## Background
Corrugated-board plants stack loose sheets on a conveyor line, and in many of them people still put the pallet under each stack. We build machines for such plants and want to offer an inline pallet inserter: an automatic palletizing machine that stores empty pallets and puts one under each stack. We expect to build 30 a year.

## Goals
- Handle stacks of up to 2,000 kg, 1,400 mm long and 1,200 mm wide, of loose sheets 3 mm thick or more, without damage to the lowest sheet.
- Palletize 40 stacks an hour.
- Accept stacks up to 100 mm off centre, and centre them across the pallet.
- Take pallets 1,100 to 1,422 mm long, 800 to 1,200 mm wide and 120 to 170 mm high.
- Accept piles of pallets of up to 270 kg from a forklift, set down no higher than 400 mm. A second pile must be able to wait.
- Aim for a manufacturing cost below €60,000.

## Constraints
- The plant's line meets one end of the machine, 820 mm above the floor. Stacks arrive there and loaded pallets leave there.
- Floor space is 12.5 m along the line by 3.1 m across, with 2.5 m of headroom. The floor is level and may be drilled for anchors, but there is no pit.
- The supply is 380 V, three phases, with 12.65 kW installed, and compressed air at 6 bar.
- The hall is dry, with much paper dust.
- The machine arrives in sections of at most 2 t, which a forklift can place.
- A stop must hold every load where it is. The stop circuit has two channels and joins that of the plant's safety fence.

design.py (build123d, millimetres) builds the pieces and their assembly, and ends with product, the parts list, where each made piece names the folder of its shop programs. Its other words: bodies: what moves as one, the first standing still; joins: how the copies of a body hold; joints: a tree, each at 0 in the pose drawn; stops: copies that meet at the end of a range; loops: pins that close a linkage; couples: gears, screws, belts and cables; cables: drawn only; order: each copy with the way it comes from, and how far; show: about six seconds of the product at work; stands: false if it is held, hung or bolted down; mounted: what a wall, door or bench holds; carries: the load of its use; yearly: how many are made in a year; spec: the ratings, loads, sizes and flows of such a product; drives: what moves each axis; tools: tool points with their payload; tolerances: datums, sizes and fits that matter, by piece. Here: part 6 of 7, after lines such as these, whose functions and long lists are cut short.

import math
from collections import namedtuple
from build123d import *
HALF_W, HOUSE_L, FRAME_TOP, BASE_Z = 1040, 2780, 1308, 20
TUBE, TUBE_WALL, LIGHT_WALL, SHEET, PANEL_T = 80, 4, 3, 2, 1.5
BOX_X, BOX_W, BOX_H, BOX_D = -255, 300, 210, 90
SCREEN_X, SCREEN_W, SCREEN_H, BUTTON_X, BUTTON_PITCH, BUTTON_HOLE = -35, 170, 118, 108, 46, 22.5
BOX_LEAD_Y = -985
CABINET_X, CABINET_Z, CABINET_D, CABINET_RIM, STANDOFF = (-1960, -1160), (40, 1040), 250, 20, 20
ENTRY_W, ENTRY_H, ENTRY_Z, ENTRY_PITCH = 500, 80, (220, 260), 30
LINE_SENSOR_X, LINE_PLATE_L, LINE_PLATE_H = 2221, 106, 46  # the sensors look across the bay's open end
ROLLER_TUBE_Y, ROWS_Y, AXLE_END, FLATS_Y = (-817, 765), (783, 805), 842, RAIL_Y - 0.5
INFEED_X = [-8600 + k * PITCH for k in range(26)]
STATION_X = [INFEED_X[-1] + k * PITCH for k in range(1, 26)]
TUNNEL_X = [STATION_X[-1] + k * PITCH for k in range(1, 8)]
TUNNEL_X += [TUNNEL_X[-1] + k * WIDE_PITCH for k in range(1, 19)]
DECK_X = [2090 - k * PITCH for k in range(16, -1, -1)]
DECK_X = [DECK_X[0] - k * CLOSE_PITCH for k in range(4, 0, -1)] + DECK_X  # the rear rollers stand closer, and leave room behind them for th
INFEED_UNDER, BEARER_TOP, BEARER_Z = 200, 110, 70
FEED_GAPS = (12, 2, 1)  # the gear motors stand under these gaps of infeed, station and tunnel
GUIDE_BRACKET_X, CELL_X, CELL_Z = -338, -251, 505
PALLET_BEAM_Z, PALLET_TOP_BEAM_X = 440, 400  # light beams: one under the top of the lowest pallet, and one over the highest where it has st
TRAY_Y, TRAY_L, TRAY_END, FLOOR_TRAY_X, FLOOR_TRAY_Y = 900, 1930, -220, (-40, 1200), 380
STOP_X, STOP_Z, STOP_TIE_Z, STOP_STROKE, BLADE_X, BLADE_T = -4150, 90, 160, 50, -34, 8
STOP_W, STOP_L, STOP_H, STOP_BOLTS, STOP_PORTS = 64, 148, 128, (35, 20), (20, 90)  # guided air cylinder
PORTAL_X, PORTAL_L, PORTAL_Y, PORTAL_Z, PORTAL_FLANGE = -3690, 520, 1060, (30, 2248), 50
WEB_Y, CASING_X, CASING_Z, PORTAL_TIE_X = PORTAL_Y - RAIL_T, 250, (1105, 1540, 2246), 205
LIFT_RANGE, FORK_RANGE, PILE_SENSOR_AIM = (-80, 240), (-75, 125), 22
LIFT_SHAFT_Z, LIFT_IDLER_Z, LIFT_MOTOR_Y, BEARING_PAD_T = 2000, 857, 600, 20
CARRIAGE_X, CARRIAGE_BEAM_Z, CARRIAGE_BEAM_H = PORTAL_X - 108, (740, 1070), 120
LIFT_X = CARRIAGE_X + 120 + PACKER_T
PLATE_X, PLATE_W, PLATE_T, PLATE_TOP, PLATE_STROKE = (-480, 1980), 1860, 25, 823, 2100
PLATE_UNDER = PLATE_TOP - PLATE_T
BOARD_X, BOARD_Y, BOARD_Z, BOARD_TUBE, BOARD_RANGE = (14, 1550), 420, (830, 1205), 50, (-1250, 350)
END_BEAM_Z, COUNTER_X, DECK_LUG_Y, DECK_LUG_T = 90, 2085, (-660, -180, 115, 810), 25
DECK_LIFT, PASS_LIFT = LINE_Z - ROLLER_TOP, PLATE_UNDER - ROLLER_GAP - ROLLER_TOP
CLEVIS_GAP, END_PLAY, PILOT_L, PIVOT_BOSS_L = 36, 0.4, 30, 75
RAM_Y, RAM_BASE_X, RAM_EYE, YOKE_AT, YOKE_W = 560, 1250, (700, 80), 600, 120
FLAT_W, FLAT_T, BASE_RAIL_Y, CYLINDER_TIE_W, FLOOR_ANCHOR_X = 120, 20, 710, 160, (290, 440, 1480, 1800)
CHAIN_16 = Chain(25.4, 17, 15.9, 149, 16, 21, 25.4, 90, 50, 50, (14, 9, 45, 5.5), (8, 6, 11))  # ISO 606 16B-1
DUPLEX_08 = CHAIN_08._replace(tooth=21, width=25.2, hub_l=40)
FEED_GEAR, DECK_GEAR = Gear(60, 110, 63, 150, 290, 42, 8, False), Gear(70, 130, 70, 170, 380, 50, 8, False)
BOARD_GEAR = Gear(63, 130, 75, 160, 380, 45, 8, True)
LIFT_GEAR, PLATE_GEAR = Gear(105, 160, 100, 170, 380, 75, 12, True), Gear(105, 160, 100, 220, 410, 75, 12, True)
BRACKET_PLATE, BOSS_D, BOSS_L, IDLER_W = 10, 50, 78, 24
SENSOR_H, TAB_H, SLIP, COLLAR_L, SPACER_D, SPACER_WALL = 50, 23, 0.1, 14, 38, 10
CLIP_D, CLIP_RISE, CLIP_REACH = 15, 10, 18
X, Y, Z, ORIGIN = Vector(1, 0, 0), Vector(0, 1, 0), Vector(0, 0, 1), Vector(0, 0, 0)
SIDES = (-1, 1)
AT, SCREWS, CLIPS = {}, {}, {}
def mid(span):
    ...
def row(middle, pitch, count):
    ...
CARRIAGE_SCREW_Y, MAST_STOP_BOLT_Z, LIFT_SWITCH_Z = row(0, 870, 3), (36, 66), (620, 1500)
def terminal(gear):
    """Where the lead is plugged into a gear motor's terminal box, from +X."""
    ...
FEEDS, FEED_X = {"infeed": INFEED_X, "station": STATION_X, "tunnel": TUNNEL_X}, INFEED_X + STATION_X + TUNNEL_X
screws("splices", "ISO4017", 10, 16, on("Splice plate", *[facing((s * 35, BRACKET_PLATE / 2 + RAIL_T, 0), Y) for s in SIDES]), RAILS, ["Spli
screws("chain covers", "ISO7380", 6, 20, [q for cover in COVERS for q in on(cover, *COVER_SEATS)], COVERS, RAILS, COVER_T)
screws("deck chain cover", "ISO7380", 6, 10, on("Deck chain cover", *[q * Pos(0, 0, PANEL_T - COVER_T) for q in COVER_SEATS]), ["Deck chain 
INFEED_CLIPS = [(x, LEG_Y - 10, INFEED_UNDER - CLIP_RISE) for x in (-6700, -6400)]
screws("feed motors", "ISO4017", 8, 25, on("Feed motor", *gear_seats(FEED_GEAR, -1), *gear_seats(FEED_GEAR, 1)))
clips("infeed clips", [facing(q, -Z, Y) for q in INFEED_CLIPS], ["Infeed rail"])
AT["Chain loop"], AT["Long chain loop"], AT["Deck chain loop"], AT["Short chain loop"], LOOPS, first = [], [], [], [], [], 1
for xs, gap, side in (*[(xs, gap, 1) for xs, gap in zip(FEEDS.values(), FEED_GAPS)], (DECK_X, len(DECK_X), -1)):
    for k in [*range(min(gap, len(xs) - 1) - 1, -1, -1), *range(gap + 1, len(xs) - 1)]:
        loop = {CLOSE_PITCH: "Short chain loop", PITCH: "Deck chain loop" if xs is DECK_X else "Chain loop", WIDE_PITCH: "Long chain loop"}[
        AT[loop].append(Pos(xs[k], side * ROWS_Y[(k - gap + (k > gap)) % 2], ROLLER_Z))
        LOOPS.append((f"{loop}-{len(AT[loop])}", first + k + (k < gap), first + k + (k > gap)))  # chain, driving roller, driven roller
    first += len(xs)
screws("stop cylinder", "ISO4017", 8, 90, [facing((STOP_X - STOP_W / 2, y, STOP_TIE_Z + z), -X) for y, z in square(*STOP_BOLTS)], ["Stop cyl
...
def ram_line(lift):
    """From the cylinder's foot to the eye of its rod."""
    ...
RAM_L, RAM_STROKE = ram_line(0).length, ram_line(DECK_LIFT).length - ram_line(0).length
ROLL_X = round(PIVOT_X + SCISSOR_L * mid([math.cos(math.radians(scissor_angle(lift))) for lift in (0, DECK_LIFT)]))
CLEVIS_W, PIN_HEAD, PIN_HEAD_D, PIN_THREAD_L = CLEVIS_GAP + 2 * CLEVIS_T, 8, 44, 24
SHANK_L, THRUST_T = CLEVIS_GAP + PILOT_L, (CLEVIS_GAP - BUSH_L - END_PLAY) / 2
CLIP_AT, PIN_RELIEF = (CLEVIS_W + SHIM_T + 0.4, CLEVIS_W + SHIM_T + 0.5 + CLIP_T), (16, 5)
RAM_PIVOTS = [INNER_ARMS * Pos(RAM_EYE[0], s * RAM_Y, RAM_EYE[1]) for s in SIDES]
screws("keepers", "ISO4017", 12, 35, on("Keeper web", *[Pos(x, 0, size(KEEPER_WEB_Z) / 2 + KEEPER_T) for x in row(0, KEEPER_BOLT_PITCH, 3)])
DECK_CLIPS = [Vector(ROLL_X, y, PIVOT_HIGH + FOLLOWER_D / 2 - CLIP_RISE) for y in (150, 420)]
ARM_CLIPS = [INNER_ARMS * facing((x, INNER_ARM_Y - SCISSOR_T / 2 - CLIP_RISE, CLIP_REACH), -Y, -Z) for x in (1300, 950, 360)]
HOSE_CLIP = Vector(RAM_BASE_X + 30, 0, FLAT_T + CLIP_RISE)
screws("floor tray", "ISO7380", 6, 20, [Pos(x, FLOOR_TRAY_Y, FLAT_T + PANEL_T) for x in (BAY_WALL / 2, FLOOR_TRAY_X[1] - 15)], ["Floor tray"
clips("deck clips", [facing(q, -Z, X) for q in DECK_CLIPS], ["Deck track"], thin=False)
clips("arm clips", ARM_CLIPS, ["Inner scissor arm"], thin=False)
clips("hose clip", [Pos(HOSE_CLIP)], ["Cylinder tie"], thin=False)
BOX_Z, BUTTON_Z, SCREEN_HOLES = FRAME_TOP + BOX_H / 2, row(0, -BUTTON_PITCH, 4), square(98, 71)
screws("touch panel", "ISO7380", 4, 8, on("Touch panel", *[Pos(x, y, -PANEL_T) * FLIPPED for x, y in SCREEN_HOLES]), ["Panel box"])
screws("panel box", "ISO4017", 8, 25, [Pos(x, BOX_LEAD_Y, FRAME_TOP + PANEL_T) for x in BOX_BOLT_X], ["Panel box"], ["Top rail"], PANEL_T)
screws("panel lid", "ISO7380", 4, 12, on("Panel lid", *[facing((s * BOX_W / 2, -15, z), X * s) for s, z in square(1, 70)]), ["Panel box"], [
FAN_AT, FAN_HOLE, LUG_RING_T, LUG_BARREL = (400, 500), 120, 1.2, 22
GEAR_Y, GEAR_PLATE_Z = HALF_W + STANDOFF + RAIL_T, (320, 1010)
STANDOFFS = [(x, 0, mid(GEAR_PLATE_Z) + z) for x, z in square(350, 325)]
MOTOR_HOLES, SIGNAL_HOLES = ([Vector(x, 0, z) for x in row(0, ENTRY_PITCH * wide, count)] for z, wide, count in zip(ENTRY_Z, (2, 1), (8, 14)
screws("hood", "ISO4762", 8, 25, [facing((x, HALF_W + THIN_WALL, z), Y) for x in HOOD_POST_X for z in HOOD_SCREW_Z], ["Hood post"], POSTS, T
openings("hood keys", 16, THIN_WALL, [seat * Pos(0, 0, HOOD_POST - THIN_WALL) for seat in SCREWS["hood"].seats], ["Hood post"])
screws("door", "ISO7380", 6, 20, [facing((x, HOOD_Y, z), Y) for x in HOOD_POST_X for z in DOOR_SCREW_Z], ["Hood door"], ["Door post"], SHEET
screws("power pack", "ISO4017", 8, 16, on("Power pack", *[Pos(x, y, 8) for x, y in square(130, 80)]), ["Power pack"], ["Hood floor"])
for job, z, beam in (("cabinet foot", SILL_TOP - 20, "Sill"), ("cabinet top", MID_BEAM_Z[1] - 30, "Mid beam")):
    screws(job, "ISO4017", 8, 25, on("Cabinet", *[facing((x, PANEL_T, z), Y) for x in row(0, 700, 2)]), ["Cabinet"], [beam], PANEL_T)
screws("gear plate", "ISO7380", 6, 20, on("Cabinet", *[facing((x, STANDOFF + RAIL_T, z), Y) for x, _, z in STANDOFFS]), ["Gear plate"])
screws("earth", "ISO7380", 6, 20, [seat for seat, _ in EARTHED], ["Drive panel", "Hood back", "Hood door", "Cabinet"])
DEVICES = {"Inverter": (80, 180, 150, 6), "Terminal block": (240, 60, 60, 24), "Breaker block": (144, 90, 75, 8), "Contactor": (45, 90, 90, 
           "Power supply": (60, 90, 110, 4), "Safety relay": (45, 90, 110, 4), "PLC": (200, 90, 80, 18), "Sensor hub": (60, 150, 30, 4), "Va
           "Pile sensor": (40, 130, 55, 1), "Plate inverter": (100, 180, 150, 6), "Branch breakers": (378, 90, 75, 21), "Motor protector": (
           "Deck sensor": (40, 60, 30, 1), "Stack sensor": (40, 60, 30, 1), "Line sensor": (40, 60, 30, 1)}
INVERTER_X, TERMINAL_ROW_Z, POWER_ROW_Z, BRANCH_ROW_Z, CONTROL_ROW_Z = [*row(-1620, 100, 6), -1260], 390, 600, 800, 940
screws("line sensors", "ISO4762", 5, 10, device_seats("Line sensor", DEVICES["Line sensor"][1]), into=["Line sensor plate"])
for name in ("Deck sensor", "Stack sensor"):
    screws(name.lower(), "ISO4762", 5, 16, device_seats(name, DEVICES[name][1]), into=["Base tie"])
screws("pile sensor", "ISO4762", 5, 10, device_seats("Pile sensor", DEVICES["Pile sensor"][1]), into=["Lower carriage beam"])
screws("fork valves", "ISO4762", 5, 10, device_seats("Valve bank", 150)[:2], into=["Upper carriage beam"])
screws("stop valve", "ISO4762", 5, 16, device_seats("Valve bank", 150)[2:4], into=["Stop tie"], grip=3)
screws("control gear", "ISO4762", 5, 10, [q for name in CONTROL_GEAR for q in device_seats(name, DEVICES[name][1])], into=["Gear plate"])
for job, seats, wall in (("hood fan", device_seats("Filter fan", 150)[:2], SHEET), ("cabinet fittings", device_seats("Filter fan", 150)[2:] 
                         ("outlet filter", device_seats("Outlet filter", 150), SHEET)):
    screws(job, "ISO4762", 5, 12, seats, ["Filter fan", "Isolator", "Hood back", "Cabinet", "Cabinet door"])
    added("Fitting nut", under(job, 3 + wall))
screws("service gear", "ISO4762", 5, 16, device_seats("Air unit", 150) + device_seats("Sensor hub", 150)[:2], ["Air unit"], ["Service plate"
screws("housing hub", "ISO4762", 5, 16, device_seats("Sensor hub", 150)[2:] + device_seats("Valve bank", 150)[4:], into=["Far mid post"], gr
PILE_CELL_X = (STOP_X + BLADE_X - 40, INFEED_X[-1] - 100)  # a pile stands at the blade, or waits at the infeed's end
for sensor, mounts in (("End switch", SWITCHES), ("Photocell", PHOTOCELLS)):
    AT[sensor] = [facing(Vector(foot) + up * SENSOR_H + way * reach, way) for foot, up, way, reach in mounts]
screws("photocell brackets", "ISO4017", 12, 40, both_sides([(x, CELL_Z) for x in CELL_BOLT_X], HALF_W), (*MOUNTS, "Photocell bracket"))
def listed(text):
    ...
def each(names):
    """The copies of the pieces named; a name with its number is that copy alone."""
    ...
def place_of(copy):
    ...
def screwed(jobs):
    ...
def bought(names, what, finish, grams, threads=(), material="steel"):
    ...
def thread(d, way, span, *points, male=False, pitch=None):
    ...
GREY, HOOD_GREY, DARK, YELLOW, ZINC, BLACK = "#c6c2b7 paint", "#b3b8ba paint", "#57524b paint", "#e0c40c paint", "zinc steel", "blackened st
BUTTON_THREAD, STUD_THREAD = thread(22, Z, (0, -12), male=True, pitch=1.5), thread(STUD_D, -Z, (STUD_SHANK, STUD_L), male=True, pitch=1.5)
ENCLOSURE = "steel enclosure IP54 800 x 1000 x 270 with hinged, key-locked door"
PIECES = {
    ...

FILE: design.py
    **bought("Deck sensor", "laser distance sensor 24 V, 30 to 600 mm", "black plastic", 90, material="ABS"),
    **bought("Stack sensor", "laser photocell 24 V with background suppression, range 1000 mm", "black plastic", 90, material="ABS"),
    **bought("Line sensor", "laser distance sensor 24 V, 100 to 1000 mm", "black plastic", 90, material="ABS"),
    **bought("Cabinet", ENCLOSURE, HOOD_GREY, 21000, thread(6, Y, (STANDOFF, PANEL_T), *STANDOFFS)),
    **bought("Cabinet door", ENCLOSURE, HOOD_GREY, 13000),
    **bought("Cable entry", "rubber multiple grommet with cord grips, 22 ways, IP54", "black rubber", 600, material="rubber"),
    **bought("Fence socket", "keyed panel socket 22 mm, 12 poles, 24 V", "nickel", 50, BUTTON_THREAD, "brass"),
    **bought("Inverter", "frequency inverter 380 V 5.6 A with field bus, brake output and safe torque off", "dark grey plastic", 1500, material="PC"),
    **bought("Plate inverter", "frequency inverter 380 V 9.5 A with field bus, brake output and safe torque off", "dark grey plastic", 1900, material="PC"),
    **bought("Terminal block", "terminal strip, 24 plugs, with earth bar", "grey plastic", 500, material="PA6"),
    **bought("Breaker block", "circuit breakers 380 V: main 32 A, control supply 4 A", "white plastic", 950, material="PA6"),
    **bought("Branch breakers", "three-pole circuit breakers 380 V on a busbar: six 10 A, one 16 A", "white plastic", 2500, material="PA6"),
    **bought("Motor protector", "motor protection circuit breaker 380 V, 4 to 6.3 A, trips on a lost phase", "grey plastic", 350, material="PA6"),
    **bought("Contactor", "contactor 380 V 32 A, coil 24 V", "grey plastic", 450, material="PA6"),
    **bought("Safety relay", "two-channel safety relay 24 V, with inputs for stop buttons and fence and four safe outputs", "yellow plastic", 300, material="PA6"),
    **bought("Power supply", "power supply 380 V to 24 V 10 A", "aluminium", 700, material="aluminium"),
    **bought("PLC", "PLC 24 V with field bus and three encoder inputs", "dark grey plastic", 650, material="PC"),
    **bought("Sensor hub", "field bus sensor hub 24 V, 16 inputs on M12 sockets, with a separate valve supply", "black plastic", 300, material="PA6"),
    **bought("Valve bank", "pneumatic 5/2 valve bank 24 V with field bus inputs and a separate coil supply", "aluminium", 600, material="aluminium"),
    **bought("Air unit", "air filter regulator G1/4 with gauge and 24 V solenoid dump valve, 6 bar", "aluminium", 500, material="aluminium"),
    **bought("Filter fan", "filter fan 24 V 6 W", "grey plastic", 500, material="ABS"),
    **bought("Outlet filter", "louvred outlet filter 150 mm", "grey plastic", 200, material="ABS"),
    **bought("Isolator", "enclosed mains isolator switch 380 V 32 A", "grey plastic", 500, material="PC"),
}
PIECES["Shoulder pin"]["threads"] = thread(20, Z, (SHANK_L + PIN_RELIEF[1], SHANK_L + PIN_THREAD_L), male=True)
PIECES["Boss"]["threads"] = thread(20, Z, (0, BOSS_L))
PIECES["Pivot boss"]["threads"] = thread(20, Z, (0, PIVOT_BOSS_L - PILOT_L))


# ---------------------------------------------------------------- Bodies and joins

def joined(names, others, count=1, how="weld"):
    """Each copy of the first pieces with the nearest copies of the others."""
    spots = {copy: place_of(copy).position for copy in each(names) + each(others)}
    return [[copy, other, how] for copy in each(names) for other in sorted(each(others), key=lambda o: (spots[o] - spots[copy]).length)[:count]]


def on_side(side, names):
    return [copy for copy in names if place_of(copy).position.Y * side > 0]


TUBES, SIDE_NAMES = each("Feed roller tube, Deck roller tube"), ((-1, "near", 1), (1, "far", 2))
CAPS, HEADS = each("Roller cap, Deck roller cap"), each("Roller head, Deck roller head")
FEED_NAMES, FIRST_DECK = list(enumerate(FEEDS, 1)), len(FEED_X) + 1
DECK_LOOPS = [loop for loop, driver, _ in LOOPS if driver >= FIRST_DECK]
IDLERS = list(enumerate(each("Tail idler, Large idler"), 1))
SET = {name: SCREWS[name].copies for name in (*HUBS, *RINGS)}
FORK_ARMS = each("""Fork piston, Rod lug, Lug foot, Rod nut, Fork block, Near arm slide, Far arm slide, Fork arm, Arm cap, Arm gusset, Fork, Upright saddle, Upright,
                 Upright flare, Upright cap""") + screwed("arm slides, rod lugs, uprights")

BODIES = {
    "frame": [],
    **{f"{name} shaft": each(f"Feed motor shaft-{k}, Twin sprocket-{k}, Small key-{k + 1}") + [SET["Twin sprocket"][k - 1]] for k, name in FEED_NAMES},
    "pile stop": each("Stop piston-1, Stop blade") + screwed("stop blade"),
    "carriage": each("""Lower carriage beam, Upper carriage beam, Carriage cheek, Mast roller, Carriage sheet, Cylinder web, Fork cylinder, Fork rail,
                     Chain anchor-3, Chain anchor-4, Anchor packer-3, Anchor packer-4, Valve bank-1, Pile sensor, Fork rail pad, Mast roller shim, Mast roller nut,
                     Lift link pin, Lift link pin nut""")
    + screwed("carriage sheet, fork cylinders, fork rails, lift anchors, pile sensor, fork valves, carriage clip"),
    **{f"{side} arm": on_side(s, FORK_ARMS) for s, side, _ in SIDE_NAMES},
    "lift shaft": each("""Lift shaft, Lift motor sleeve, Large sprocket-3, Large sprocket-4, Large key-3, Large key-4, Motor key-2, Large bearing ring-3,
                       Large bearing ring-4""") + SET["Large sprocket"][2:] + SET["Large bearing ring"][2:] + screwed("Lift motor sleeve"),
    "plate": each("""Plate, Plate nose, Anchor packer-1, Anchor packer-2, Drawbar, Drawbar cheek, Track roller, Track roller shim, Track roller nut, Chain anchor-1, Chain anchor-2,
                  Plate link pin, Plate link pin nut""") + screwed("plate, plate anchors"),
    "plate shaft": each("""Plate shaft, Plate motor sleeve, Large sprocket-1, Large sprocket-2, Large key-1, Large key-2, Motor key-1, Large bearing ring-1,
                        Large bearing ring-2""") + SET["Large sprocket"][:2] + SET["Large bearing ring"][:2] + screwed("Plate motor sleeve"),
    **{f"idler {k}": [idler] for k, idler in IDLERS},
    "board": each("Board block, Board carriage, Board neck, Board root, Board tube, Board end, Board skin, Far board skin, Chain clamp, Dowel")
    + each("Board chain link") + screwed("board carriage, board neck, chain clamp"),
    "board shaft": each("Board shaft, Board motor sleeve, Board sprocket, Small key-5, Small key-6, Small bearing ring")
    + SET["Board sprocket"] + SET["Small bearing ring"] + screwed("Board motor sleeve"),
    "board idler": ["Small idler-1"],
    "deck": each(f"""Deck side, Far deck side, Deck beam, Deck end beam, Deck lug, Bearing insert, Deck track, Track rib, Deck motor, Deck motor plate, Deck motor chain, Deck end chain,
                 Deck chain cover, Stop cylinder-2, {LUG_SLEEVES}, Pivot boss-3, Pivot boss-4, Pivot stay, Shoulder pin-3, Shoulder pin-4""")
    + each("Roller axle")[FIRST_DECK - 1:] + DECK_LOOPS + each("Pivot shim")[4:] + screwed("deck chain cover, deck motor, deck lugs, deck clips, gate cylinder"),
    "gate": each("Stop piston-2, Gate angle, Gate") + screwed("gate angle, gate"),
    "deck motor shaft": each("Deck motor shaft, Small sprocket, Small key-1") + SET["Small sprocket"],
    "countershaft": each("Countershaft, Counter sprocket, Large key-5, Large key-6, Insert ring") + SET["Counter sprocket"] + SET["Insert ring"],
    "inner scissor": each("""Inner scissor arm, Scissor yoke, Ram lug, Bush-1, Bush-2, Scissor roller-1, Scissor roller-2, Shoulder pin-1, Shoulder pin-2,
                          Clevis pin-5, Clevis pin-6, Shim-5, Shim-6, Circlip-5, Circlip-6, Pivot boss-1, Pivot boss-2""")
    + each("Scissor roller nut")[:2] + each("Pivot shim")[:4] + each("Clevis shim")[8:] + screwed("arm clips"),
    "outer scissor": each("Outer scissor arm, Scissor tie, Scissor roller-3, Scissor roller-4") + each("Bush")[2:] + each("Scissor roller nut")[2:],
    **{f"{side} cylinder": [f"Lift cylinder-{k}"] for _, side, k in SIDE_NAMES},
    **{f"{side} ram": [f"Lift ram-{k}"] for _, side, k in SIDE_NAMES},
    **{f"roller {k}": list(roller) for k, roller in enumerate(zip(TUBES, CAPS, HEADS), 1)},
}

PORTAL_SIDES, CORNER_POSTS, MID_POSTS = "Portal side, Far portal side", "Rear post, Far rear post, Front post, Far front post", "Mid post, Far mid post"
FRONT_POSTS, BAY_POSTS, SLIDES = "Front post, Far front post", "Bay post, End post, Far end post", "Near arm slide, Far arm slide"
BEAMS, SIDE_PLATES, HOOD_ENDS = ", ".join(CARRIAGE_BEAMS), "Mounting panel, Drive panel", "Hood front, Hood back"
DECK_SIDES = "Deck side, Far deck side"

BRACKET_HOSTS = "Mid beam-2, Wear beam-1, Rail beam-1, Rail beam-1, Far portal side-1, Far portal side-1, Station chain cover-1, Bay sill-2, Bay post-2"

# All welds are MIG fillets, but for the bevelled butt welds of the plate's nose and the board's neck, the TIG fillets of the line sensors' plates, and the TIG seams and plug welds of the board's skins, which take 309L filler.
# The screws of drives, guides and moving bodies, the cam followers' studs and the shoulder pins go in with medium thread locker.
JOINS = [
    *[[end, tube, "press"] for tube, *ends in zip(TUBES, CAPS, HEADS) for end in ends],
    *[join for s in SCREWS.values() if s.nuts for join in joined(", ".join(s.nuts), ", ".join(s.into), how="crimp")],  # upset in the wall by a setting tool
    *[[bracket, host, "weld"] for bracket, host in zip(each("Sensor bracket"), listed(BRACKET_HOSTS))],
    *[[axle, rail, "rests"] for axle, rails in zip(each("Roller axle"), ["Infeed rail"] * len(INFEED_X) + ["Station rail"] * len(STATION_X)
                                                   + ["Near tunnel rail, Far tunnel rail"] * len(TUNNEL_X) + [DECK_SIDES] * len(DECK_X)) for rail in each(rails)],
    *joined("Leg", "Infeed rail"), *joined("Leg plate", "Leg"), *joined("Leg tie", "Leg", 2), *joined("Leg plate", "Foot nut"),
    *joined("Rail tie-1", "Infeed rail", 2), *joined("Guide arm", "Pallet guide"), *joined("Sensor tab-1, Sensor tab-2", "Infeed chain cover, Station chain cover"), *joined("Sensor tab-3", "Bay beam-2"),
    *joined("Rail tie-2, Stop tie", "Station rail", 2), *joined("Rail tie-3", "Near tunnel rail, Far tunnel rail", 2), *joined("Feed motor plate", "Rail tie"),
    *joined("Portal tie, Portal head, Casing rail", PORTAL_SIDES, 2), *joined("Motor plate tab", "Lift motor plate"),
    *joined("Mast, Bearing pad, Service plate, Take up pad, Foot lug-1, Foot lug-2, Foot lug-3, Foot lug-4", PORTAL_SIDES),
    *joined("Foot lug-5, Guard slope, Guard rail, Station bearer-1", "Guard post"), *joined("Guard top", "Guard slope"), *joined("Guard top, Guard rail", "Portal side"),
    *joined("Station bearer-2", "Guard rail-1"), *joined("Foot lug-6, Foot lug-7", "Station bearer"),
    *joined(", ".join(each("Buffer block")[4:]), "Mast"), *joined(", ".join(each("Buffer block")[:4]), "Track"),
    *joined("Carriage cheek, Cylinder web", BEAMS, 2), *joined("Fork arm, Arm gusset", SLIDES), *joined("Arm cap, Arm gusset, Fork", "Fork arm"),
    *joined("Rod lug", "Lug foot"), *joined("Fork rail pad", BEAMS), *joined("Board rail pad", "Rail beam"), *joined("Pallet shoe", "Wear beam"),
    *joined("Tail guide", "Tail block, Rear post, Far rear post", 2), *joined("Tail pin", "Tail axle", how="press"), *joined("Cable entry", "Cabinet", how="press"),
    *joined("Upright", "Upright saddle"), *joined("Upright flare", "Upright"), *joined("Upright cap", "Upright flare"),
    *joined(", ".join(each("Crush sleeve")[:4]), "Sill"), *joined(", ".join(each("Crush sleeve")[4:10]), FRONT_POSTS), *joined("Grommet", "Top rail", how="press"),
    *joined("Window grommet", "Drive panel", how="press"), *joined("Eye pad", "Top rail"), *joined("Foot pad", "Sill"), *joined("Sill, Top rail", CORNER_POSTS, 2), *joined(MID_POSTS, "Sill, Top rail", 2),
    *joined("Mid beam, Tail block", "Rear post, Far rear post"), *joined(f"Mid beam, Side bearer, {SIDE_PLATES}", MID_POSTS), *joined(f"Side bearer, {SIDE_PLATES}", FRONT_POSTS),
    *joined("Roof beam-1, Roof beam-4, Wear beam, Face beam, Rail beam-2, Tunnel bearer-1", CORNER_POSTS, 2), *joined("Roof beam-2, Roof beam-3", "Top rail", 2),
    *joined("Tunnel bearer-2", "Sill", 2), *joined("Bearer flange", "Front bearer"), *joined("Rail beam-1", "Side bearer", 2), *joined("Track block, Boss-3", SIDE_PLATES),
    *joined("Stripping face", f"Face beam, Rail beam-2, {FRONT_POSTS}", 4), *joined("Take up plate", "Boss"), *joined("Board motor plate", "Top rail-2"),
    *joined("Board bearing plate", "Roof beam-4, Far front post", 2), *joined("Idler cheek", "Roof beam-4, Front post", 2),
    *joined("Post pad", BAY_POSTS), *joined("Bay sill, Bay beam, Bay tie", BAY_POSTS, 2), *joined("Cap rail, Slideway", "Bay beam"), *joined("Rail plug", "Cap rail"),
    *joined("Stiffener tab", "Bay sill, Bay beam"), *joined("Base tie", "Post pad", 2), *joined("Base rail", "Base tie, Bay tie, Cylinder tie", 3),
    *joined(", ".join(each("Base lug")[:4]) + ", Base rib, Roller pad, Front deck rest", "Base rail"), *joined(", ".join(each("Base lug")[4:]), "Cylinder tie"),
    *joined("Line sensor plate", "End cap, Far end cap"), *joined("Deck rest", "Base tie"), *joined("Base rib", "Base lug-1, Base lug-3"), *joined("Drawbar cheek", "Drawbar"), *joined("Dowel", "Board neck", how="press"),
    *joined("Board neck, Board tube, Board skin, Far board skin", "Board root"), *joined("Board tube", "Board end"), *joined("Board neck", "Board tube-2"),
    *joined("Board skin", "Far board skin"), *joined("Board skin, Far board skin", "Board tube", 2),
    *joined("Keeper web", "Base rib"), *joined("Track rib", "Deck track"), *joined("Pivot boss-1, Pivot boss-2", "Inner scissor arm"),
    *joined("Deck beam, Deck end beam, Deck track", DECK_SIDES, 2), *joined("Pivot boss-3, Pivot boss-4", f"{DECK_SIDES}, Pivot stay", 2), *joined("Pivot stay", "Deck beam"),
    *joined(f"Deck motor plate, {LUG_SLEEVES}", "Deck end beam"), *joined("Bearing insert", "Deck lug", how="press"), *joined("Plate nose", "Plate"),
    *joined("Inner scissor arm, Ram lug", "Scissor yoke"), *joined("Outer scissor arm", "Scissor tie"),
    *joined("Bush-1, Bush-2", "Inner scissor arm", how="press"), *joined(", ".join(each("Bush")[2:]), "Outer scissor arm", how="press"),
    *joined("Circlip", "Clevis pin", how="snap"), *joined("Board chain link", "Chain clamp", how="linked"),
    *joined("Screen", "Touch panel", how="glue"),  # bonded by the panel's maker
    *joined("Hood top, Hood floor", HOOD_ENDS, 2), *joined("Hood post, Door post", "Hood floor"), *joined("Hood post, Door post", HOOD_ENDS),
]


# ---------------------------------------------------------------- Joints and drives

def hinge(name, parent, copy, axis=Y, moves=None, **more):
    return {"name": name, "type": "hinge", "on": parent, "moves": moves or name, "at": place_of(copy).position, "axis": axis, **more}


def slide(name, parent, moves, copy, axis, span, **more):
    return {"name": name, "type": "slide", "on": parent, "moves": moves, "at": place_of(copy).position, "axis": axis, "range": span, **more}


def chained(follows, drive, wheels, chain):
    return {"follows": follows, "drive": drive, "between": listed(wheels), "belt": chain}


def hauled(shaft, joint, pieces, copy, chain):
    """A slide that is anchored in a chain: one turn of the sprocket moves it by one pitch a tooth."""
    return chained(shaft, joint, pieces, copy) | {"ratio": 360 / (chain.teeth * chain.pitch)}


def drive(joint, by, rated, peak, speed, brake=False):
    return {"joint": joint, "by": each(by), "rated": rated, "peak": peak, "speed": speed, "brake": brake}


SCISSOR_SWING, RAM_SWING = scissor_angle(DECK_LIFT) - scissor_angle(0), ram_line(0).get_angle(ram_line(DECK_LIFT))
BLADES = ((1, "pile stop"), (2, "gate"))
JOINTS = [
    *[hinge(name, "frame", f"Feed motor-{k}", moves=f"{name} shaft") for k, name in FEED_NAMES],
    slide("dispenser lift", "frame", "carriage", "Lower carriage beam-1", Z, LIFT_RANGE),
    *[slide(f"{side} fork", "carriage", f"{side} arm", f"Rod lug-{k}", Y * -s, FORK_RANGE) for s, side, k in SIDE_NAMES],
    slide("deck lift", "frame", "deck", "Deck track-1", Z, (0, DECK_LIFT), after={"plate": -PLATE_STROKE}),  # no rail: the scissors' pivots and rollers keep the deck level and upright
    hinge("deck rollers", "deck", "Deck motor-1", moves="deck motor shaft"),
    slide("plate", "frame", "plate", "Drawbar-1", X, (-PLATE_STROKE, 0)),
    slide("board", "frame", "board", "Board carriage-1", Y, BOARD_RANGE),
    slide("pile stop", "frame", "pile stop", "Stop piston-1", Z, (0, STOP_STROKE)),
    slide("gate", "deck", "gate", "Stop piston-2", Z, (0, STOP_STROKE)),
    hinge("lift shaft", "frame", "Lift shaft-1"), hinge("plate shaft", "frame", "Plate shaft-1"), hinge("countershaft", "deck", "Countershaft-1"),
    hinge("board shaft", "frame", "Board motor-1", X), hinge("board idler", "frame", "Small idler-1", X),
    *[hinge(f"idler {k}", "frame", idler) for k, idler in IDLERS],
    hinge("inner scissor", "frame", "Inner scissor arm-1", -Y, range=(0, SCISSOR_SWING)), hinge("outer scissor", "deck", "Outer scissor arm-1", range=(0, SCISSOR_SWING)),
    *[hinge(f"{side} cylinder", "frame", f"Lift cylinder-{k}", range=(0, RAM_SWING)) for _, side, k in SIDE_NAMES],
    *[slide(f"{side} ram", f"{side} cylinder", f"{side} ram", f"Lift ram-{k}", ram_line(0).normalized(), (0, RAM_STROKE)) for _, side, k in SIDE_NAMES],
    *[hinge(f"roller {k}", "deck" if k >= FIRST_DECK else "frame", tube) for k, tube in enumerate(TUBES, 1)],
]
STOPS = [{"joint": joint, "at": at, "between": listed(meet)} for joint, at, meet in [
    ("dispenser lift", LIFT_RANGE[0], "Carriage cheek-1, Buffer-5"), ("dispenser lift", LIFT_RANGE[1], "Carriage cheek-1, Buffer-7"),
    *[(f"{side} fork", at, f"Fork piston-{k}, Fork cylinder-{k}") for _, side, k in SIDE_NAMES for at in FORK_RANGE],
    ("deck lift", 0, "Deck beam-1, Deck rest-1"), ("deck lift", DECK_LIFT, "Lift ram-1, Lift cylinder-1"),
    ("plate", -PLATE_STROKE, "Drawbar cheek-1, Buffer-1"), ("plate", 0, "Drawbar cheek-1, Buffer-3"),
    ("board", BOARD_RANGE[0], "Board carriage-1, Buffer-9"), ("board", BOARD_RANGE[1], "Board carriage-1, Buffer-10"),
    *[(joint, at, f"Stop piston-{k}, Stop cylinder-{k}") for k, joint in BLADES for at in (0, STOP_STROKE)]]]
CLOSURES = [{"between": ["outer scissor", "inner scissor"], "at": place_of("Bush-4").position, "axis": Y},
            *[{"between": [f"{side} ram", "inner scissor"], "at": RAM_PIVOTS[k - 1].position, "axis": Y} for _, side, k in SIDE_NAMES]]
FIRST_DRIVEN = [FEED_X.index(xs[gap]) + 1 for xs, gap in zip(FEEDS.values(), FEED_GAPS)]
COUPLES = [
    *[chained(f"roller {first + j}", joint, f"Roller head-{first + j}, Twin sprocket-{k}", f"Feed chain-{2 * k - 1 + j}")
      for (k, joint), first in zip(FEED_NAMES, FIRST_DRIVEN) for j in (0, 1)],
    chained("countershaft", "deck rollers", "Counter sprocket-1, Small sprocket-1", "Deck motor chain-1"),
    chained(f"roller {len(TUBES)}", "countershaft", f"{HEADS[-1]}, Counter sprocket-2", "Deck end chain-1"),
    *[chained(f"roller {driven}", f"roller {driver}", f"{HEADS[driven - 1]}, {HEADS[driver - 1]}", loop) for loop, driver, driven in LOOPS],
    hauled("plate shaft", "plate", "Large sprocket-2, Chain anchor-2", "Plate chain-2", CHAIN_16),
    hauled("lift shaft", "dispenser lift", "Large sprocket-4, Chain anchor-4", "Lift chain-2", CHAIN_16),
    *[chained(f"idler {k}", "plate shaft", f"Tail idler-{k}, Large sprocket-{k}", f"Plate chain-{k}") for k in (1, 2)],
    *[chained(f"idler {k + 2}", "lift shaft", f"Large idler-{k}, Large sprocket-{k + 2}", f"Lift chain-{k}") for k in (1, 2)],
    hauled("board shaft", "board", "Board sprocket-1, Chain clamp-1", "Board chain-1", DUPLEX_08),
    chained("board idler", "board shaft", "Small idler-1, Board sprocket-1", "Board chain-1"),
]
DRIVES = [
    *[drive(name, f"Feed motor-{k}, Feed motor shaft-{k}", 84, 130, 420) for k, name in FEED_NAMES],  # 13 m/min
    drive("dispenser lift", "Lift motor, Lift motor sleeve", 8000, 12000, 100, True),  # 560 N m on sprockets of 138 mm
    *[drive(f"{side} fork", f"Fork cylinder-{k}, Fork piston-{k}", 1400, 1680, 200, True) for _, side, k in SIDE_NAMES],  # at 5 and 6 bar; the rod lock is the brake
    drive("deck lift", "Lift cylinder-1, Lift ram-1", 28000, 32000, 50, True),  # both cylinders at 140 and 160 bar with the deck down; a valve is the brake
    drive("deck rollers", "Deck motor, Deck motor shaft", 200, 300, 366, True),  # 16 m/min by 14:21 and 21:10; the stack rolls with 56 N m, and 200 N m put 145 MPa on the key
    drive("plate", "Plate motor, Plate motor sleeve", 11100, 16600, 295, True),  # 765 N m; it rubs with 0.35 x 19.6 under the stack and 0.15 x 22.6 on its strips: 10.3 kN at the worst
    drive("board", "Board motor, Board motor sleeve", 7300, 9000, 104, True),  # 210 N m on a sprocket of 57 mm; the stack slides with 0.35 x 19.6 = 6.9 kN at the worst
    *[drive(joint, f"Stop cylinder-{k}, Stop piston-{k}", 980, 1170, 200) for k, joint in BLADES],
]

# ---------------------------------------------------------------- Cables and hoses

def cable(d, *runs, finish="black rubber"):
    """A lead through corners, with bends of four diameters; a body's name holds for the corners after it."""
    body, corners = "frame", []
    for item in runs:
        if isinstance(item, str):
            body = item
        else:
            corners.append((body, Vector(item)))
    ways = [(b - a).normalized() for (_, a), (_, b) in zip(corners, corners[1:])]
    through = [[*corners[0], ways[0]]]
    for (body, corner), a, b in zip(corners[1:], ways, ways[1:]):
        cut = max(4 * d * math.tan(math.radians(a.get_angle(b) / 2)), 1)
        through += [[body, corner - a * cut, a], [body, corner + b * cut, b]]
    return {"d": d, "finish": finish, "through": through + [[*corners[-1], ways[-1]]]}


def motor_lead(copy, gear, straight=70):
    return [(place_of(copy) * Pos(terminal(gear) + X * out)).position for out in (0, straight)]


def along_tray(x, z, lane, hole):
    """From over the tray down into a lane (y, z) of it, along that, and up to a hole of the cabinet's cable entry."""
    end = mid(CABINET_X) + hole.X
    return [(x, lane[0], z), (x + math.copysign(150, end - x), *lane), (end, *lane), (end, lane[0], hole.Z)]


def power_run(k, x, z=190):
    return along_tray(x, z, (row(TRAY_Y - 10, 14, 4)[k % 4], BEARER_TOP + 11), MOTOR_HOLES[k])


def to_inverter(k, x):
    run, y = power_run(k, x), GEAR_Y + 110
    return [*run, *[(run[-1][0], y, z) for z in (ENTRY_Z[0], 310)], (INVERTER_X[k], y, 450), (INVERTER_X[k], y, POWER_ROW_Z - 90)]


def to_terminal(k, x, z=190):
    run = along_tray(x, z, (row(TRAY_Y, 10, 7)[k % 7], BEARER_TOP + 23 + 9 * (k // 7)), SIGNAL_HOLES[k])
    return [*run, *[(run[-1][0], GEAR_Y + 36, z) for z in (ENTRY_Z[1], TERMINAL_ROW_Z - 30)]]


def from_hood(k, x):
    """Through the window of the drive panel."""
    return [(x, 1115, 380), (x, 1115, 190), *to_terminal(k, x)]


def to_carriage(side):
    """Up the portal and along the casing rail; then a free loop of 800 hangs between two clips that are never 350 apart."""
    y, z, riser = LOOP_Y[2] + side, CASING_RAIL_Z[0] - CLIP_REACH + side, 860 + side
    return [(-3530, riser, 680), (RISER_X, riser, 900), (RISER_X, riser, z), (RISER_X, y, z), (RISER_X, y, 870), (RISER_X - 80, y, 790), (CARRIAGE_CLIP.X + 80, y, 790),
            (CARRIAGE_CLIP.X, y, 870), "carriage", (CARRIAGE_CLIP.X, y, CARRIAGE_CLIP.Z), (CARRIAGE_CLIP.X, y, 1260)]


def from_floor_tray(y, x, lane):
    """Along the floor tray, across under the tunnel's last rollers, and up into the end of the main tray."""
    return [(x, y, FLOOR_RUN_Z), (x, lane, FLOOR_RUN_Z), (x, lane, 175)]


def to_hub(hub, k):
    socket = place_of(f"Sensor hub-{hub}") * Pos(row(0, 12.5, 4)[k % 4], 64 if k < 4 else -64, 24)
    return [(socket * Pos(0, 0, out)).position for out in (46, 0)]


def from_hub(hub, k):
    return to_hub(hub, k)[::-1]


def feed_cable(k):
    start, out = motor_lead(f"Feed motor-{k + 1}", FEED_GEAR)
    return cable(12, start, out, (out.X, out.Y, 30), (out.X, 985, 30), (out.X, 985, 190), *to_inverter(k, out.X + 150))


def at(copy, *points):
    return [(place_of(copy) * Pos(point)).position for point in points]


def to_socket(copy, end):
    """From the front of the cabinet to the upper (1) or lower (-1) sockets of a piece of control gear."""
    _, h, d, _ = DEVICES[copy[:-2]]
    return at(copy, *[(0, end * (h / 2 - 11), out) for out in (190, d)])


def to_gate_valve(k):
    """Up to one of the lower ports of the valve bank in the housing."""
    x = row(0, 17, 3)[k]
    return at("Valve bank-3", (x, -150, 98), (x, -64, 98), (x, -64, 60))


def gate_hose(k):
    """From a port of the gate's cylinder; it is tied to the deck motor's lead along the scissor arm."""
    beside, z = 8 * (k + 1), STOP_PORTS[k - 1]
    lane = to_gate_valve(k)[0]
    return cable(6, "deck", *at("Stop cylinder-2", (0, -STOP_L / 2, z), (0, -STOP_L, z)), (1800, 360, 190 + beside), (ROLL_X + 2 * beside, 460, 215), (ROLL_X + beside, 570 - beside, 120),
                 "inner scissor", *[q - Y * beside for q in ARM_RUN], "frame", (400 + beside, 540, 150), (330 + beside, 410 - beside, 90), (230, 410 - beside, FLOOR_RUN_Z),
                 *from_floor_tray(410 - beside, beside - 110, lane.Y)[:2], (beside - 110, lane.Y, lane.Z - beside), *to_gate_valve(k), finish=AIR)


def wire(d, a, b):
    """From a socket of one piece of control gear to one of another."""
    return cable(d, *to_socket(*a)[::-1], *to_socket(*b), finish="grey plastic")


AIR, EARTH, FLOOR_RUN_Z = "#2b6cc4 plastic", "#8fb830 plastic", FLAT_T + CLIP_RISE
MAINS_GLAND, PUMP_RUN, INVERTERS = at("Isolator-1", (22, -95, 35))[0], power_run(7, -715), each("Inverter, Plate inverter")
EARTH_ENDS = [at(lug, (LUG_BARREL, 0, 3.5), (50, 0, 3.5)) for lug in each("Earth lug")]
ARM_RUN = [(ARM_CLIPS[k] * Pos(-rise, along, 0)).position for k, along, rise in ((0, 70, 0), (1, -40, 0), (1, -150, 36), (2, 140, 36), (2, 40, 0), (2, -60, 0))]
CABLES = [
    # Mains and motors
    cable(18, MAINS_GLAND, (MAINS_GLAND.X, MAINS_GLAND.Y, 9), (MAINS_GLAND.X, MAINS_GLAND.Y + 400, 9)),
    cable(12, *motor_lead("Feed motor-1", FEED_GEAR, 190), Vector(INFEED_CLIPS[0]) - X * 60, Vector(INFEED_CLIPS[1]) + X * 120, *to_inverter(0, -6160)),
    feed_cable(1), feed_cable(2),
    cable(12, *motor_lead("Lift motor-1", LIFT_GEAR), (RISER_X, RISER_Y[0], 1640), (RISER_X, RISER_Y[0], 300), *to_inverter(3, RISER_X)),
    cable(12, *motor_lead("Board motor-1", BOARD_GEAR), (-815, 572, 960), (-800, 985, 960), (-800, 985, 300), *to_inverter(4, -800)),
    cable(12, "deck", *motor_lead("Deck motor-1", DECK_GEAR), (1500, 40, 170), DECK_CLIPS[0] - Y * 70, DECK_CLIPS[1] + Y * 40, (ROLL_X, 570, 135),
          "inner scissor", *ARM_RUN, "frame", (400, 540, 150), (330, 410, 90), (230, 410, FLOOR_RUN_Z), *from_floor_tray(410, -110, 883), *to_inverter(5, -260)[1:]),
    cable(12, *motor_lead("Plate motor-1", PLATE_GEAR), (-500, 1338, 312), (-690, 1190, 190), *to_inverter(6, -690)),
    cable(10, *at("Power pack-1", (130, 0, 500), (200, 0, 500)), (-630, 1150, 400), (-715, 1150, 190), *PUMP_RUN, (PUMP_RUN[-1][0], GEAR_Y + 190, ENTRY_Z[0]), *to_socket("Contactor-3", -1)),
    # Inside the cabinet: 380 V
    cable(14, *at("Isolator-1", ORIGIN, (0, 0, -80)), *to_socket("Breaker block-1", -1)),
    wire(8, ("Breaker block-1", 1), ("Contactor-1", 1)), wire(8, ("Contactor-1", -1), ("Contactor-2", 1)), wire(8, ("Contactor-2", -1), ("Branch breakers-1", 1)),
    *[wire(6, ("Branch breakers-1", -1), (inverter, 1)) for inverter in INVERTERS],
    wire(8, ("Contactor-2", -1), ("Motor protector-1", 1)), wire(6, ("Motor protector-1", -1), ("Contactor-3", 1)), wire(5, ("Breaker block-1", 1), ("Power supply-1", 1)),
    # 24 V and commands
    *[wire(4, ("Power supply-1", -1), (user, 1)) for user in ("PLC-1", "Safety relay-1", "Terminal block-1")],
    wire(8, ("PLC-1", -1), ("Terminal block-1", 1)), wire(4, ("PLC-1", -1), ("Terminal block-2", 1)), wire(4, ("PLC-1", -1), ("Contactor-3", 1)),
    *[wire(4, ("PLC-1", -1), (inverter, -1)) for inverter in INVERTERS],
    cable(4, *at("Filter fan-2", (0, 30, -40), (0, 30, -70)), *to_socket("Terminal block-1", -1)),
    # Stop circuit
    *[wire(4, ("Safety relay-1", -1), (user, 1)) for user in ("Contactor-1", "Contactor-2", "Terminal block-2", "PLC-1", *INVERTERS)],
    cable(4, *at("Emergency stop-4", (0, 0, -40), (0, 0, -70)), *to_socket("Safety relay-1", 1)),
    cable(6, *at("Fence socket-1", (0, 0, -24), (0, 0, -70)), *to_socket("Terminal block-2", -1)),
    cable(6, *at("Emergency stop-2", (0, 0, -40), (0, 0, -66), (-60, 0, -66)), (-3935, -1045, 860), (-3935, -1045, 200), (-3845, -1045, 140), (-3845, -1045, 60), (-3845, 1045, 60),
          (-3845, 1045, 200), (-3445, 1045, 200), (-3445, 1045, 860), *at("Emergency stop-3", (-60, 0, -66), (0, 0, -66), (0, 0, -40))),
    cable(6, *at("Emergency stop-3", (-7.5, 0, -30), (-700, 0, -30)), *to_terminal(8, -3460)),
    cable(5, *at("Air unit-1", (-35, 30, 30), (-35, 110, 30)), (-3573, 930, 530), (-3573, 930, 300), *to_terminal(9, -3573)),
    cable(5, *from_hub(1, 2), (-3616, 920, 430), (-3616, 920, 300), *to_terminal(10, -3616)),
    cable(6, (BOX_X + BUTTON_X, -1000, BOX_Z + BUTTON_Z[1]), (BOX_X + BUTTON_X, -970, BOX_Z + BUTTON_Z[1]), (BOX_X + 5, BOX_LEAD_Y, 1350), (BOX_X + 5, BOX_LEAD_Y, 1182),
          (-848, BOX_LEAD_Y, 1182), (-848, 940, 1182), (-848, 940, 980), (-762, 985, 880), (-762, 985, 300), *to_terminal(11, -762)),
    cable(6, *at("Power pack-1", (140, 35, 330), (230, 35, 330)), (-600, 1270, 420), *from_hood(12, -735)),
    # Under the hood: pressure switch, fan and earth
    cable(4, *at("Power pack-1", (125, -35, 330), (210, -35, 330)), (-620, 1270, 430), *from_hood(6, -748)),
    cable(4, *at("Filter fan-1", (0, 30, -40), (0, 30, -80)), (-1000, 1200, 480), *from_hood(7, -790)),
    *[cable(5, *end, end[1] + way * 50, *EARTH_ENDS[0][::-1], finish=EARTH) for end, way in zip(EARTH_ENDS[1:], (X, -Y))],
    cable(5, *EARTH_ENDS[0], (-780, 1115, 610), *from_hood(13, -780), finish=EARTH), cable(5, *EARTH_ENDS[3], *at("Terminal block-1", (120, 0, 36)), finish=EARTH),
    # Encoders
    cable(6, (LIFT_X + LIFT_GEAR.offset + 29, LIFT_MOTOR_Y, 1460), (RISER_X, LIFT_MOTOR_Y, 1460), (RISER_X, RISER_Y[1], 1460), (RISER_X, RISER_Y[1], 300), *to_terminal(1, RISER_X + 30)),
    cable(6, (BOARD_GEAR_X, 438, 1130), (BOARD_GEAR_X, 438, 930), (BOARD_GEAR_X, 985, 930), (BOARD_GEAR_X, 985, 300), *to_terminal(2, BOARD_GEAR_X)),
    cable(6, (-184, PLATE_MOTOR_Y, 105), (-480, PLATE_MOTOR_Y, 105), (-615, 1150, 190), *to_terminal(3, -615)),
    # Touch panel, buttons and signal tower
    cable(7, (-290, -1008, 1420), (-290, -975, 1420), (BOX_X - 5, BOX_LEAD_Y, 1350), (BOX_X - 5, BOX_LEAD_Y, 1195), (-835, BOX_LEAD_Y, 1195), (-835, 940, 1195), (-835, 940, 980),
          (-775, 985, 900), (-775, 985, 300), *to_terminal(4, -775)),
    *[cable(3, (BOX_X + BUTTON_X, -1000, BOX_Z + z), (BOX_X + BUTTON_X, -980, BOX_Z + z), (-215, -980, BOX_Z + z / 2), (-215, -1008, BOX_Z + z / 2)) for z in (BUTTON_Z[0], *BUTTON_Z[2:])],
    cable(3, (BOX_X, BOX_D / 2 - HALF_W, FRAME_TOP + BOX_H - 12), (BOX_X, BOX_D / 2 - HALF_W, 1465), (BOX_X, -1008, 1465)),
    # Sensors of housing and bay
    cable(8, *from_hub(2, 4), *to_terminal(5, -989)),
    cable(4, *at("End switch-1", (0, 0, -60), (0, 0, -95)), (-2500, 1012, 724), (-1250, 1012, 724), (-1120, 945, 900), (-850, 945, 900), (-825, 985, 850), (-825, 985, 570),
          (-860, 890, 570), *to_hub(2, 0)),
    cable(4, (-210, PLATE_SENSOR_Y, PLATE_UNDER - 63), (-210, PLATE_SENSOR_Y, 560), (-210, 890, 560), (-880, 890, 560), *to_hub(2, 1)),
    *[cable(4, (-590, s * 900, 1085), (-590, s * 900, 990), (-670, s * 900, 990), (-670 + 5 * s, 985, 990), (-670 + 5 * s, 985, 550), (-860, 890, 550), *to_hub(2, 2)) for s in SIDES],
    cable(4, (CELL_X, 963, PALLET_BEAM_Z), (CELL_X, 990, PALLET_BEAM_Z), (CELL_X, 990, 545), (-600, 990, 545), (-860, 890, 530), *to_hub(2, 3)),
    cable(4, (CELL_X, -963, PALLET_BEAM_Z), (CELL_X, -990, PALLET_BEAM_Z), (CELL_X, -990, 545), (-560, -990, 545), (-560, -952, 480), (-560, -952, 60), (-560, 952, 60), (-560, 952, 300),
          (-860, 890, 340), *to_hub(2, 7)),
    *[cable(4, *at(f"Photocell-{k}", (0, 0, -60), (0, 0, -out)), (190, 870 + out, z), (190, POST_CLIP.Y, z), (-860, POST_CLIP.Y, z), *to_hub(2, socket))
      for k, out, socket, z in zip((2, 8, 3), (90, 105, 90), (5, 6, 6), row(POST_CLIP.Z, 4, 3))],
    cable(4, *at("Deck sensor-1", (0, 30, 15), (0, 80, 15)), (-190, 310, FLOOR_RUN_Z), (-190, 850, FLOOR_RUN_Z), (-190, POST_CLIP.Y, 240), (-860, POST_CLIP.Y, 240), *to_hub(2, 5)),
    cable(4, *at("Stack sensor-1", (0, -30, 15), (0, -80, 15)), (-200, 40, FLOOR_RUN_Z), (-200, 850, FLOOR_RUN_Z), (-200, POST_CLIP.Y, 235), (-860, POST_CLIP.Y, 235), *to_hub(2, 7)),
    # The line sensors' leads go down the end posts, the near one's across on the bay's tie, and both along the far sill
    *[cable(4, (LINE_SENSOR_X - 30, s * 935, 869), (2160, s * 935, 869), (2160, s * 890, 869), *down, (2115, y, 113), (230, y, 113), (230, y, 250), (230, POST_CLIP.Y, 250),
            (-860, POST_CLIP.Y, 250), *to_hub(2, socket))
      for s, down, y, socket in ((-1, [(2160, -890, 150), (2224, -880, 73), (2224, 880, 73), (2115, 880, 113)], 980, 1), (1, [(2160, 890, 113), (2115, 890, 113)], 985, 3))],
    cable(4, *at("Valve bank-3", (0, 64, 60), (0, 64, 100)), *at("Sensor hub-2", (-19, 64, 100), (-19, 64, 24))),
    # Sensors and valves of the dispenser
    cable(8, *from_hub(1, 7), (-3603, 930, 260), *to_terminal(0, -3540)),
    *[cable(4, (CARRIAGE_X + 150, WEB_Y - SENSOR_H, z), (x, WEB_Y - SENSOR_H, z), (x, WEB_Y - SENSOR_H, 570), (x, 961, 540), *to_hub(1, k))
      for k, x, z in zip((0, 1), (-3625, -3590), LIFT_SWITCH_Z)],
    cable(4, (PORTAL_X, 815, 412), (PORTAL_X, 900, 412), (PORTAL_X, 940, 356), *to_hub(1, 4)),
    *[cable(4, *at(f"Photocell-{k}", (0, 0, -60), (0, 0, -90)), (x, 845, 200), (x + 140, y, 116), (-3800, y, 116), (-3640, y, 280), *to_hub(1, 6))
      for k, x, y in zip((6, 7), PILE_CELL_X, (930, 936))],
    cable(6, *from_hub(1, 3), (-3560, 930, 560), *to_carriage(4), (CARRIAGE_X + 17, 64, 1260), (CARRIAGE_X + 17, 64, 1184)),
    cable(6, *from_hub(1, 5), (-3628, 961, 60), (-3628, 600, 60), (-3760, 600, 235), (-4065, 600, 235), (-4065, 475, 235)),
    *[cable(3, "carriage", *at(f"Fork cylinder-{k}", (0, y + 14, -44), (0, y + 14, -65), (0, -400, -65)), (AIR_X - 60, s * 58, AIR_Z - 65), (AIR_X - 60, s * 58, z), (CARRIAGE_X - 30, s * 58, z))
      for s, _, k in SIDE_NAMES for y, z in zip(REED_Y, (1155, 1170))],
    cable(4, "carriage", *at("Pile sensor-1", (0, -65, 30), (0, -110, 30)), (-3872, -200, 650), (-3872, -200, 1145), (-3872, -30, 1145), (CARRIAGE_X - 30, -30, 1145)),
    # Air: the works' line > air unit with its dump valve > valve banks > both ends of each cylinder; the carriage's bank passes its supply on to the rod locks
    cable(10, (-3557, 1500, 5), (-3557, 1015, 5), (-3557, 1015, 250), (-3557, 981, 320), (-3557, 981, 405), finish=AIR),
    cable(8, (-3513, 1000, 440), (-3480, 1000, 440), (-3480, 1000, 560), *to_carriage(-3), (CARRIAGE_X + 17, -64, 1260), (CARRIAGE_X + 17, -64, 1190), finish=AIR),
    cable(8, (-3513, 985, 422), (-3470, 985, 422), (-3470, 985, 250), (-3590, 985, 200), (-3590, 985, 60), (-3590, 630, 60), (-3760, 630, 235), (-4092, 630, 235), (-4092, 475, 235), finish=AIR),
    *[cable(6, "carriage", (x, s * 64, 1184), (x, s * 64, z), (-3885, s * 64, z), (-3885, s * 64, AIR_Z + rise), *at(f"Fork cylinder-{k}", (0, -AIR_L - 40, rise), (0, y, rise), (0, y, 50)), finish=AIR)
      for s, _, k in SIDE_NAMES for x, y, z, rise in zip((CARRIAGE_X, CARRIAGE_X - 17), AIR_PORTS, (1245, 1230), (92, 80))],
    *[cable(6, "carriage", (CARRIAGE_X, s * 75, 1170), (CARRIAGE_X, s * 105, 1170), (-3885, s * 105, 1170), (-3885, s * 105, AIR_Z + 99),
            *at(f"Fork cylinder-{k}", (0, -395, 99), (0, -ROD_LOCK_L / 2, 99), (0, -ROD_LOCK_L / 2, 50)), finish=AIR) for s, _, k in SIDE_NAMES],
    *[cable(6, (x, 325, 235), (x, 270, 235), (STOP_X, 270, 235), (STOP_X, 240, z), (STOP_X, 74, z), finish=AIR) for x, z in ((-4095, 110), (-4065, 180))],
    cable(8, (-3513, 1000, 422), (-3455, 1000, 422), (-3455, 985, 250), (-3350, 930, 150), (-1200, 930, 150), *to_gate_valve(0), finish=AIR),
    gate_hose(1), gate_hose(2),
    # Oil: power pack > the foot of each cylinder; the deck sinks by its weight through the lowering valve
    *[cable(14, f"{side} cylinder", (1177, s * (RAM_Y - 58), 102), (1177, s * (RAM_Y - 130), 102), "frame", *bow, (bow[-1][0], y, FLOOR_RUN_Z), *from_floor_tray(y, x, lane),
            (window, lane, 175), (window, 1235, 175), (window, 1235, 334), (port, 1235, 334), (port, 1325, 334))
      for (s, side, _), bow, y, x, lane, window, port in zip(SIDE_NAMES, ([(HOSE_CLIP.X, -280, FLOOR_RUN_Z)], [(1300, 430, 150), (1400, 390, 150)]),
                                                             (350, 366), (-160, -135), (910, 928), (-660, -635), (-855, -805))],
]


# ---------------------------------------------------------------- Order of assembly

def put(names, way=Z, travel=300):
    """One step for each piece named, with all its copies."""
    return [{"put": each(name), "from": way, "travel": travel} for name in listed(names)]


def unit(names, way=Z, travel=300):
    return [{"put": each(names), "from": way, "travel": travel}]


def flank(names, way=1, travel=150):
    """Near and far copies, each from its own side (1) or from the centre line (-1)."""
    return [{"put": found, "from": Y * s * way, "travel": travel} for name in listed(names) for s in SIDES if (found := on_side(s, each(name)))]


def fit(names, travel, own=Z):
    """Each copy along one of its own axes."""
    steps = {}
    for copy in each(names) if isinstance(names, str) else names:
        way = (place_of(copy) * Pos(own)).position - place_of(copy).position
        steps.setdefault(tuple(round(c, 6) for c in way), []).append(copy)
    return [{"put": found, "from": way, "travel": travel} for way, found in steps.items()]

def screw(jobs, which=slice(None)):
    return [step for job in listed(jobs) for step in fit(SCREWS[job].copies[which], SCREWS[job].length + 5)]


def nuts(jobs):
    return [step for job in listed(jobs) for step in fit(SCREWS[job].nuts, 30)]


def clipped(jobs):
    return [step for job in listed(jobs) for step in nuts(job) + fit(CLIPS[job], 30) + screw(job)]


def onward(steps, *moves):
    """The same steps, for pieces whose way leads on round something."""
    return [{"put": step["put"], "path": [Vector(step["from"]) * step["travel"], *moves]} for step in steps]


def inward(steps, distance, *moves):
    """The same steps, for pieces whose way leads on toward the centre line."""
    return [new for step in steps for s in SIDES if (found := on_side(s, step["put"])) for new in onward([step | {"put": found}], Y * -s * distance, *moves)]


def aside(name, steps, *path):
    """A group that is built aside and then brought in; the path leads from its place outward."""
    return [{"group": name, "steps": steps}, {"put": [f"@{name}"], "path": path}]


def closed(chains):
    return [{"put": chains, "in_place": "opened"}]


def rollers(name, which, way):
    steps = [{"put": TUBES[which]}, *[{"put": ends[which], "from": Y * s * way, "travel": travel}
                                      for ends, s, travel in ((CAPS, -1, 50), (HEADS, 1, 50), (each("Roller axle"), 1, 2 * AXLE_END))]]
    return aside(name, steps, Z * 120)


def cross_shaft(first):
    """Keys, sprockets and flange bearings go on from both ends."""
    return [step for s, k in zip(SIDES, (first, first + 1)) for step in (
        *fit(f"Large key-{k}", 30), *put(f"Large sprocket-{k}", Y * s, 500), *unit(f"Large bearing-{k}, Large bearing ring-{k}", Y * s, 400),
        *screw("Large sprocket, Large bearing ring", slice(k - 1, k)))]


def fork_arm(s, k):
    near = lambda name: ", ".join(on_side(s, each(name)))
    steps = [*put(f"Fork arm-{k}"), *put(near(SLIDES), X), *put(f"Arm cap-{k}, Arm gusset-{k}", -X), *unit(near("Fork"), -Z)]
    return aside(f"rod lug {k}", put(f"Lug foot-{k}, Rod lug-{k}", X), Y * s * 50, X * -400) + aside(f"fork arm {k}", steps, Z * -30, X * -400)


def shoulder_pin(k):
    """The inner shim pack is slid into the gap, and the outer one comes with the pin."""
    pin = fit(f"Shoulder pin-{k}", 100, -Z)
    return put(f"Pivot shim-{2 * k}", Z, 120) + aside(f"shoulder pin {k}", pin + fit(f"Pivot shim-{2 * k - 1}", 100), Vector(pin[0]["from"]) * 100)


def deck_lug(k):
    """Its bearing is pressed in up to the snap ring, and both slide on from the shaft's nearer end."""
    return aside(f"deck lug {k}", put(f"Deck lug-{k}") + unit(f"Bearing insert-{k}, Insert ring-{k}", -Y, 60), Y * math.copysign(800, DECK_LUG_Y[k - 1]))


def panel_shims(panel):
    return [{"put": on_side(s, PANEL_SHIMS[panel]), "from": Y * s, "travel": 50} for s in SIDES]


def sensor(k):
    return [*fit(each("End switch, Photocell")[k - 1], 45, -Z), *fit(f"Sensor nut-{k}", 40)]


def earth(k):
    return [step for copy in (SCREWS["earth"].copies[k - 1], f"Earth lug-{k}", f"Earth nut-{k}") for step in fit(copy, 130)]


ORDER = [
    # Housing frame, with the drawbar and its tracks
    *put("Foot pad, Sill"), *put(f"{CORNER_POSTS}, {MID_POSTS}, Tunnel bearer", Z, 1400), *flank(f"Mid beam, {SIDE_PLATES}, Side bearer"), *flank("Track block, Tail block, Tail guide", -1), *put("Boss-3", Y),
    *fit(each("Crush sleeve")[:4], 100), *fit(each("Crush sleeve")[4:10], 100, -Z),
    *flank("Bearing plate", -1), *screw("bearing plates"), *fit("Panel nut", 100),
    *put("Wear beam, Face beam, Rail beam, Board rail pad", Z, 700), *aside("top rails", [*put("Top rail"), *put("Eye pad", -X)], Z * 700), *put("Roof beam"),
    *put("Board bearing plate, Board motor plate", -Y), *put("Idler cheek", Y), *put("Stripping face, Pallet shoe", X), *fit(each("Sensor bracket")[:4], 30),
    *nuts("Lower panel, Upper panel, Front panel, front tracks, rear tracks, rear guide brackets, roof, rear sheet, cross wear strip, idler bracket, panel box, hood, cabinet foot, cabinet top, housing hub"),
    *put("Window grommet", Y), *earth(1), *put("Cross wear strip", -X), *onward(screw("cross wear strip"), X * -150), *put("Stripping lip", -X, 150), *onward(screw("lip"), X * -150),
    *aside("front bearer", [*put("Front bearer"), *flank("Bearer flange")], Z * 200, X * 600), *screw("front bearer"),
    *aside("tail axle", [*put("Tail axle"), *[step for s, _, k in SIDE_NAMES for step in unit(f"Tail idler-{k}, Tail idler ring-{k}", Y * s)], *screw("tail idlers"),
                         *put("Tension bolt", -X), *put("Tail pin"), *unit("Tail nut-3, Tail nut-4", -X)], X * 150, Z * -130, X * -600), *unit("Tail nut-1, Tail nut-2", -X),
    *aside("drawbar", [*put("Drawbar"), *flank("Drawbar cheek"), *[step for name in ("Track roller shim", "Track roller", "Track roller nut") for step in fit(name, 50)],
                       *fit("Anchor packer-1, Anchor packer-2", 40), *fit("Chain anchor-1, Chain anchor-2", 40), *screw("plate anchors"),
                       *[step for s, _, k in SIDE_NAMES for step in aside(f"track {k}", [*put(f"Track-{k}, Buffer block-{k}, Buffer block-{k + 2}"),
                                                                                         *fit(f"Buffer-{k}, Buffer-{k + 2}", 20)], Y * s * 200)]], Z * 150, X * -2600),
    *screw("front tracks, rear tracks"), *fit("Sensor hub-2, Valve bank-3", 60), *screw("housing hub"), *[step for k in (1, 2, 3, 4) for step in sensor(k)],
    *flank("Lower panel, Upper panel, Far lower panel, Far upper panel"), *panel_shims("Lower panel"), *panel_shims("Upper panel"),
    *inward(screw("Lower panel, Upper panel"), 300, X * -50), *nuts("hatches"),
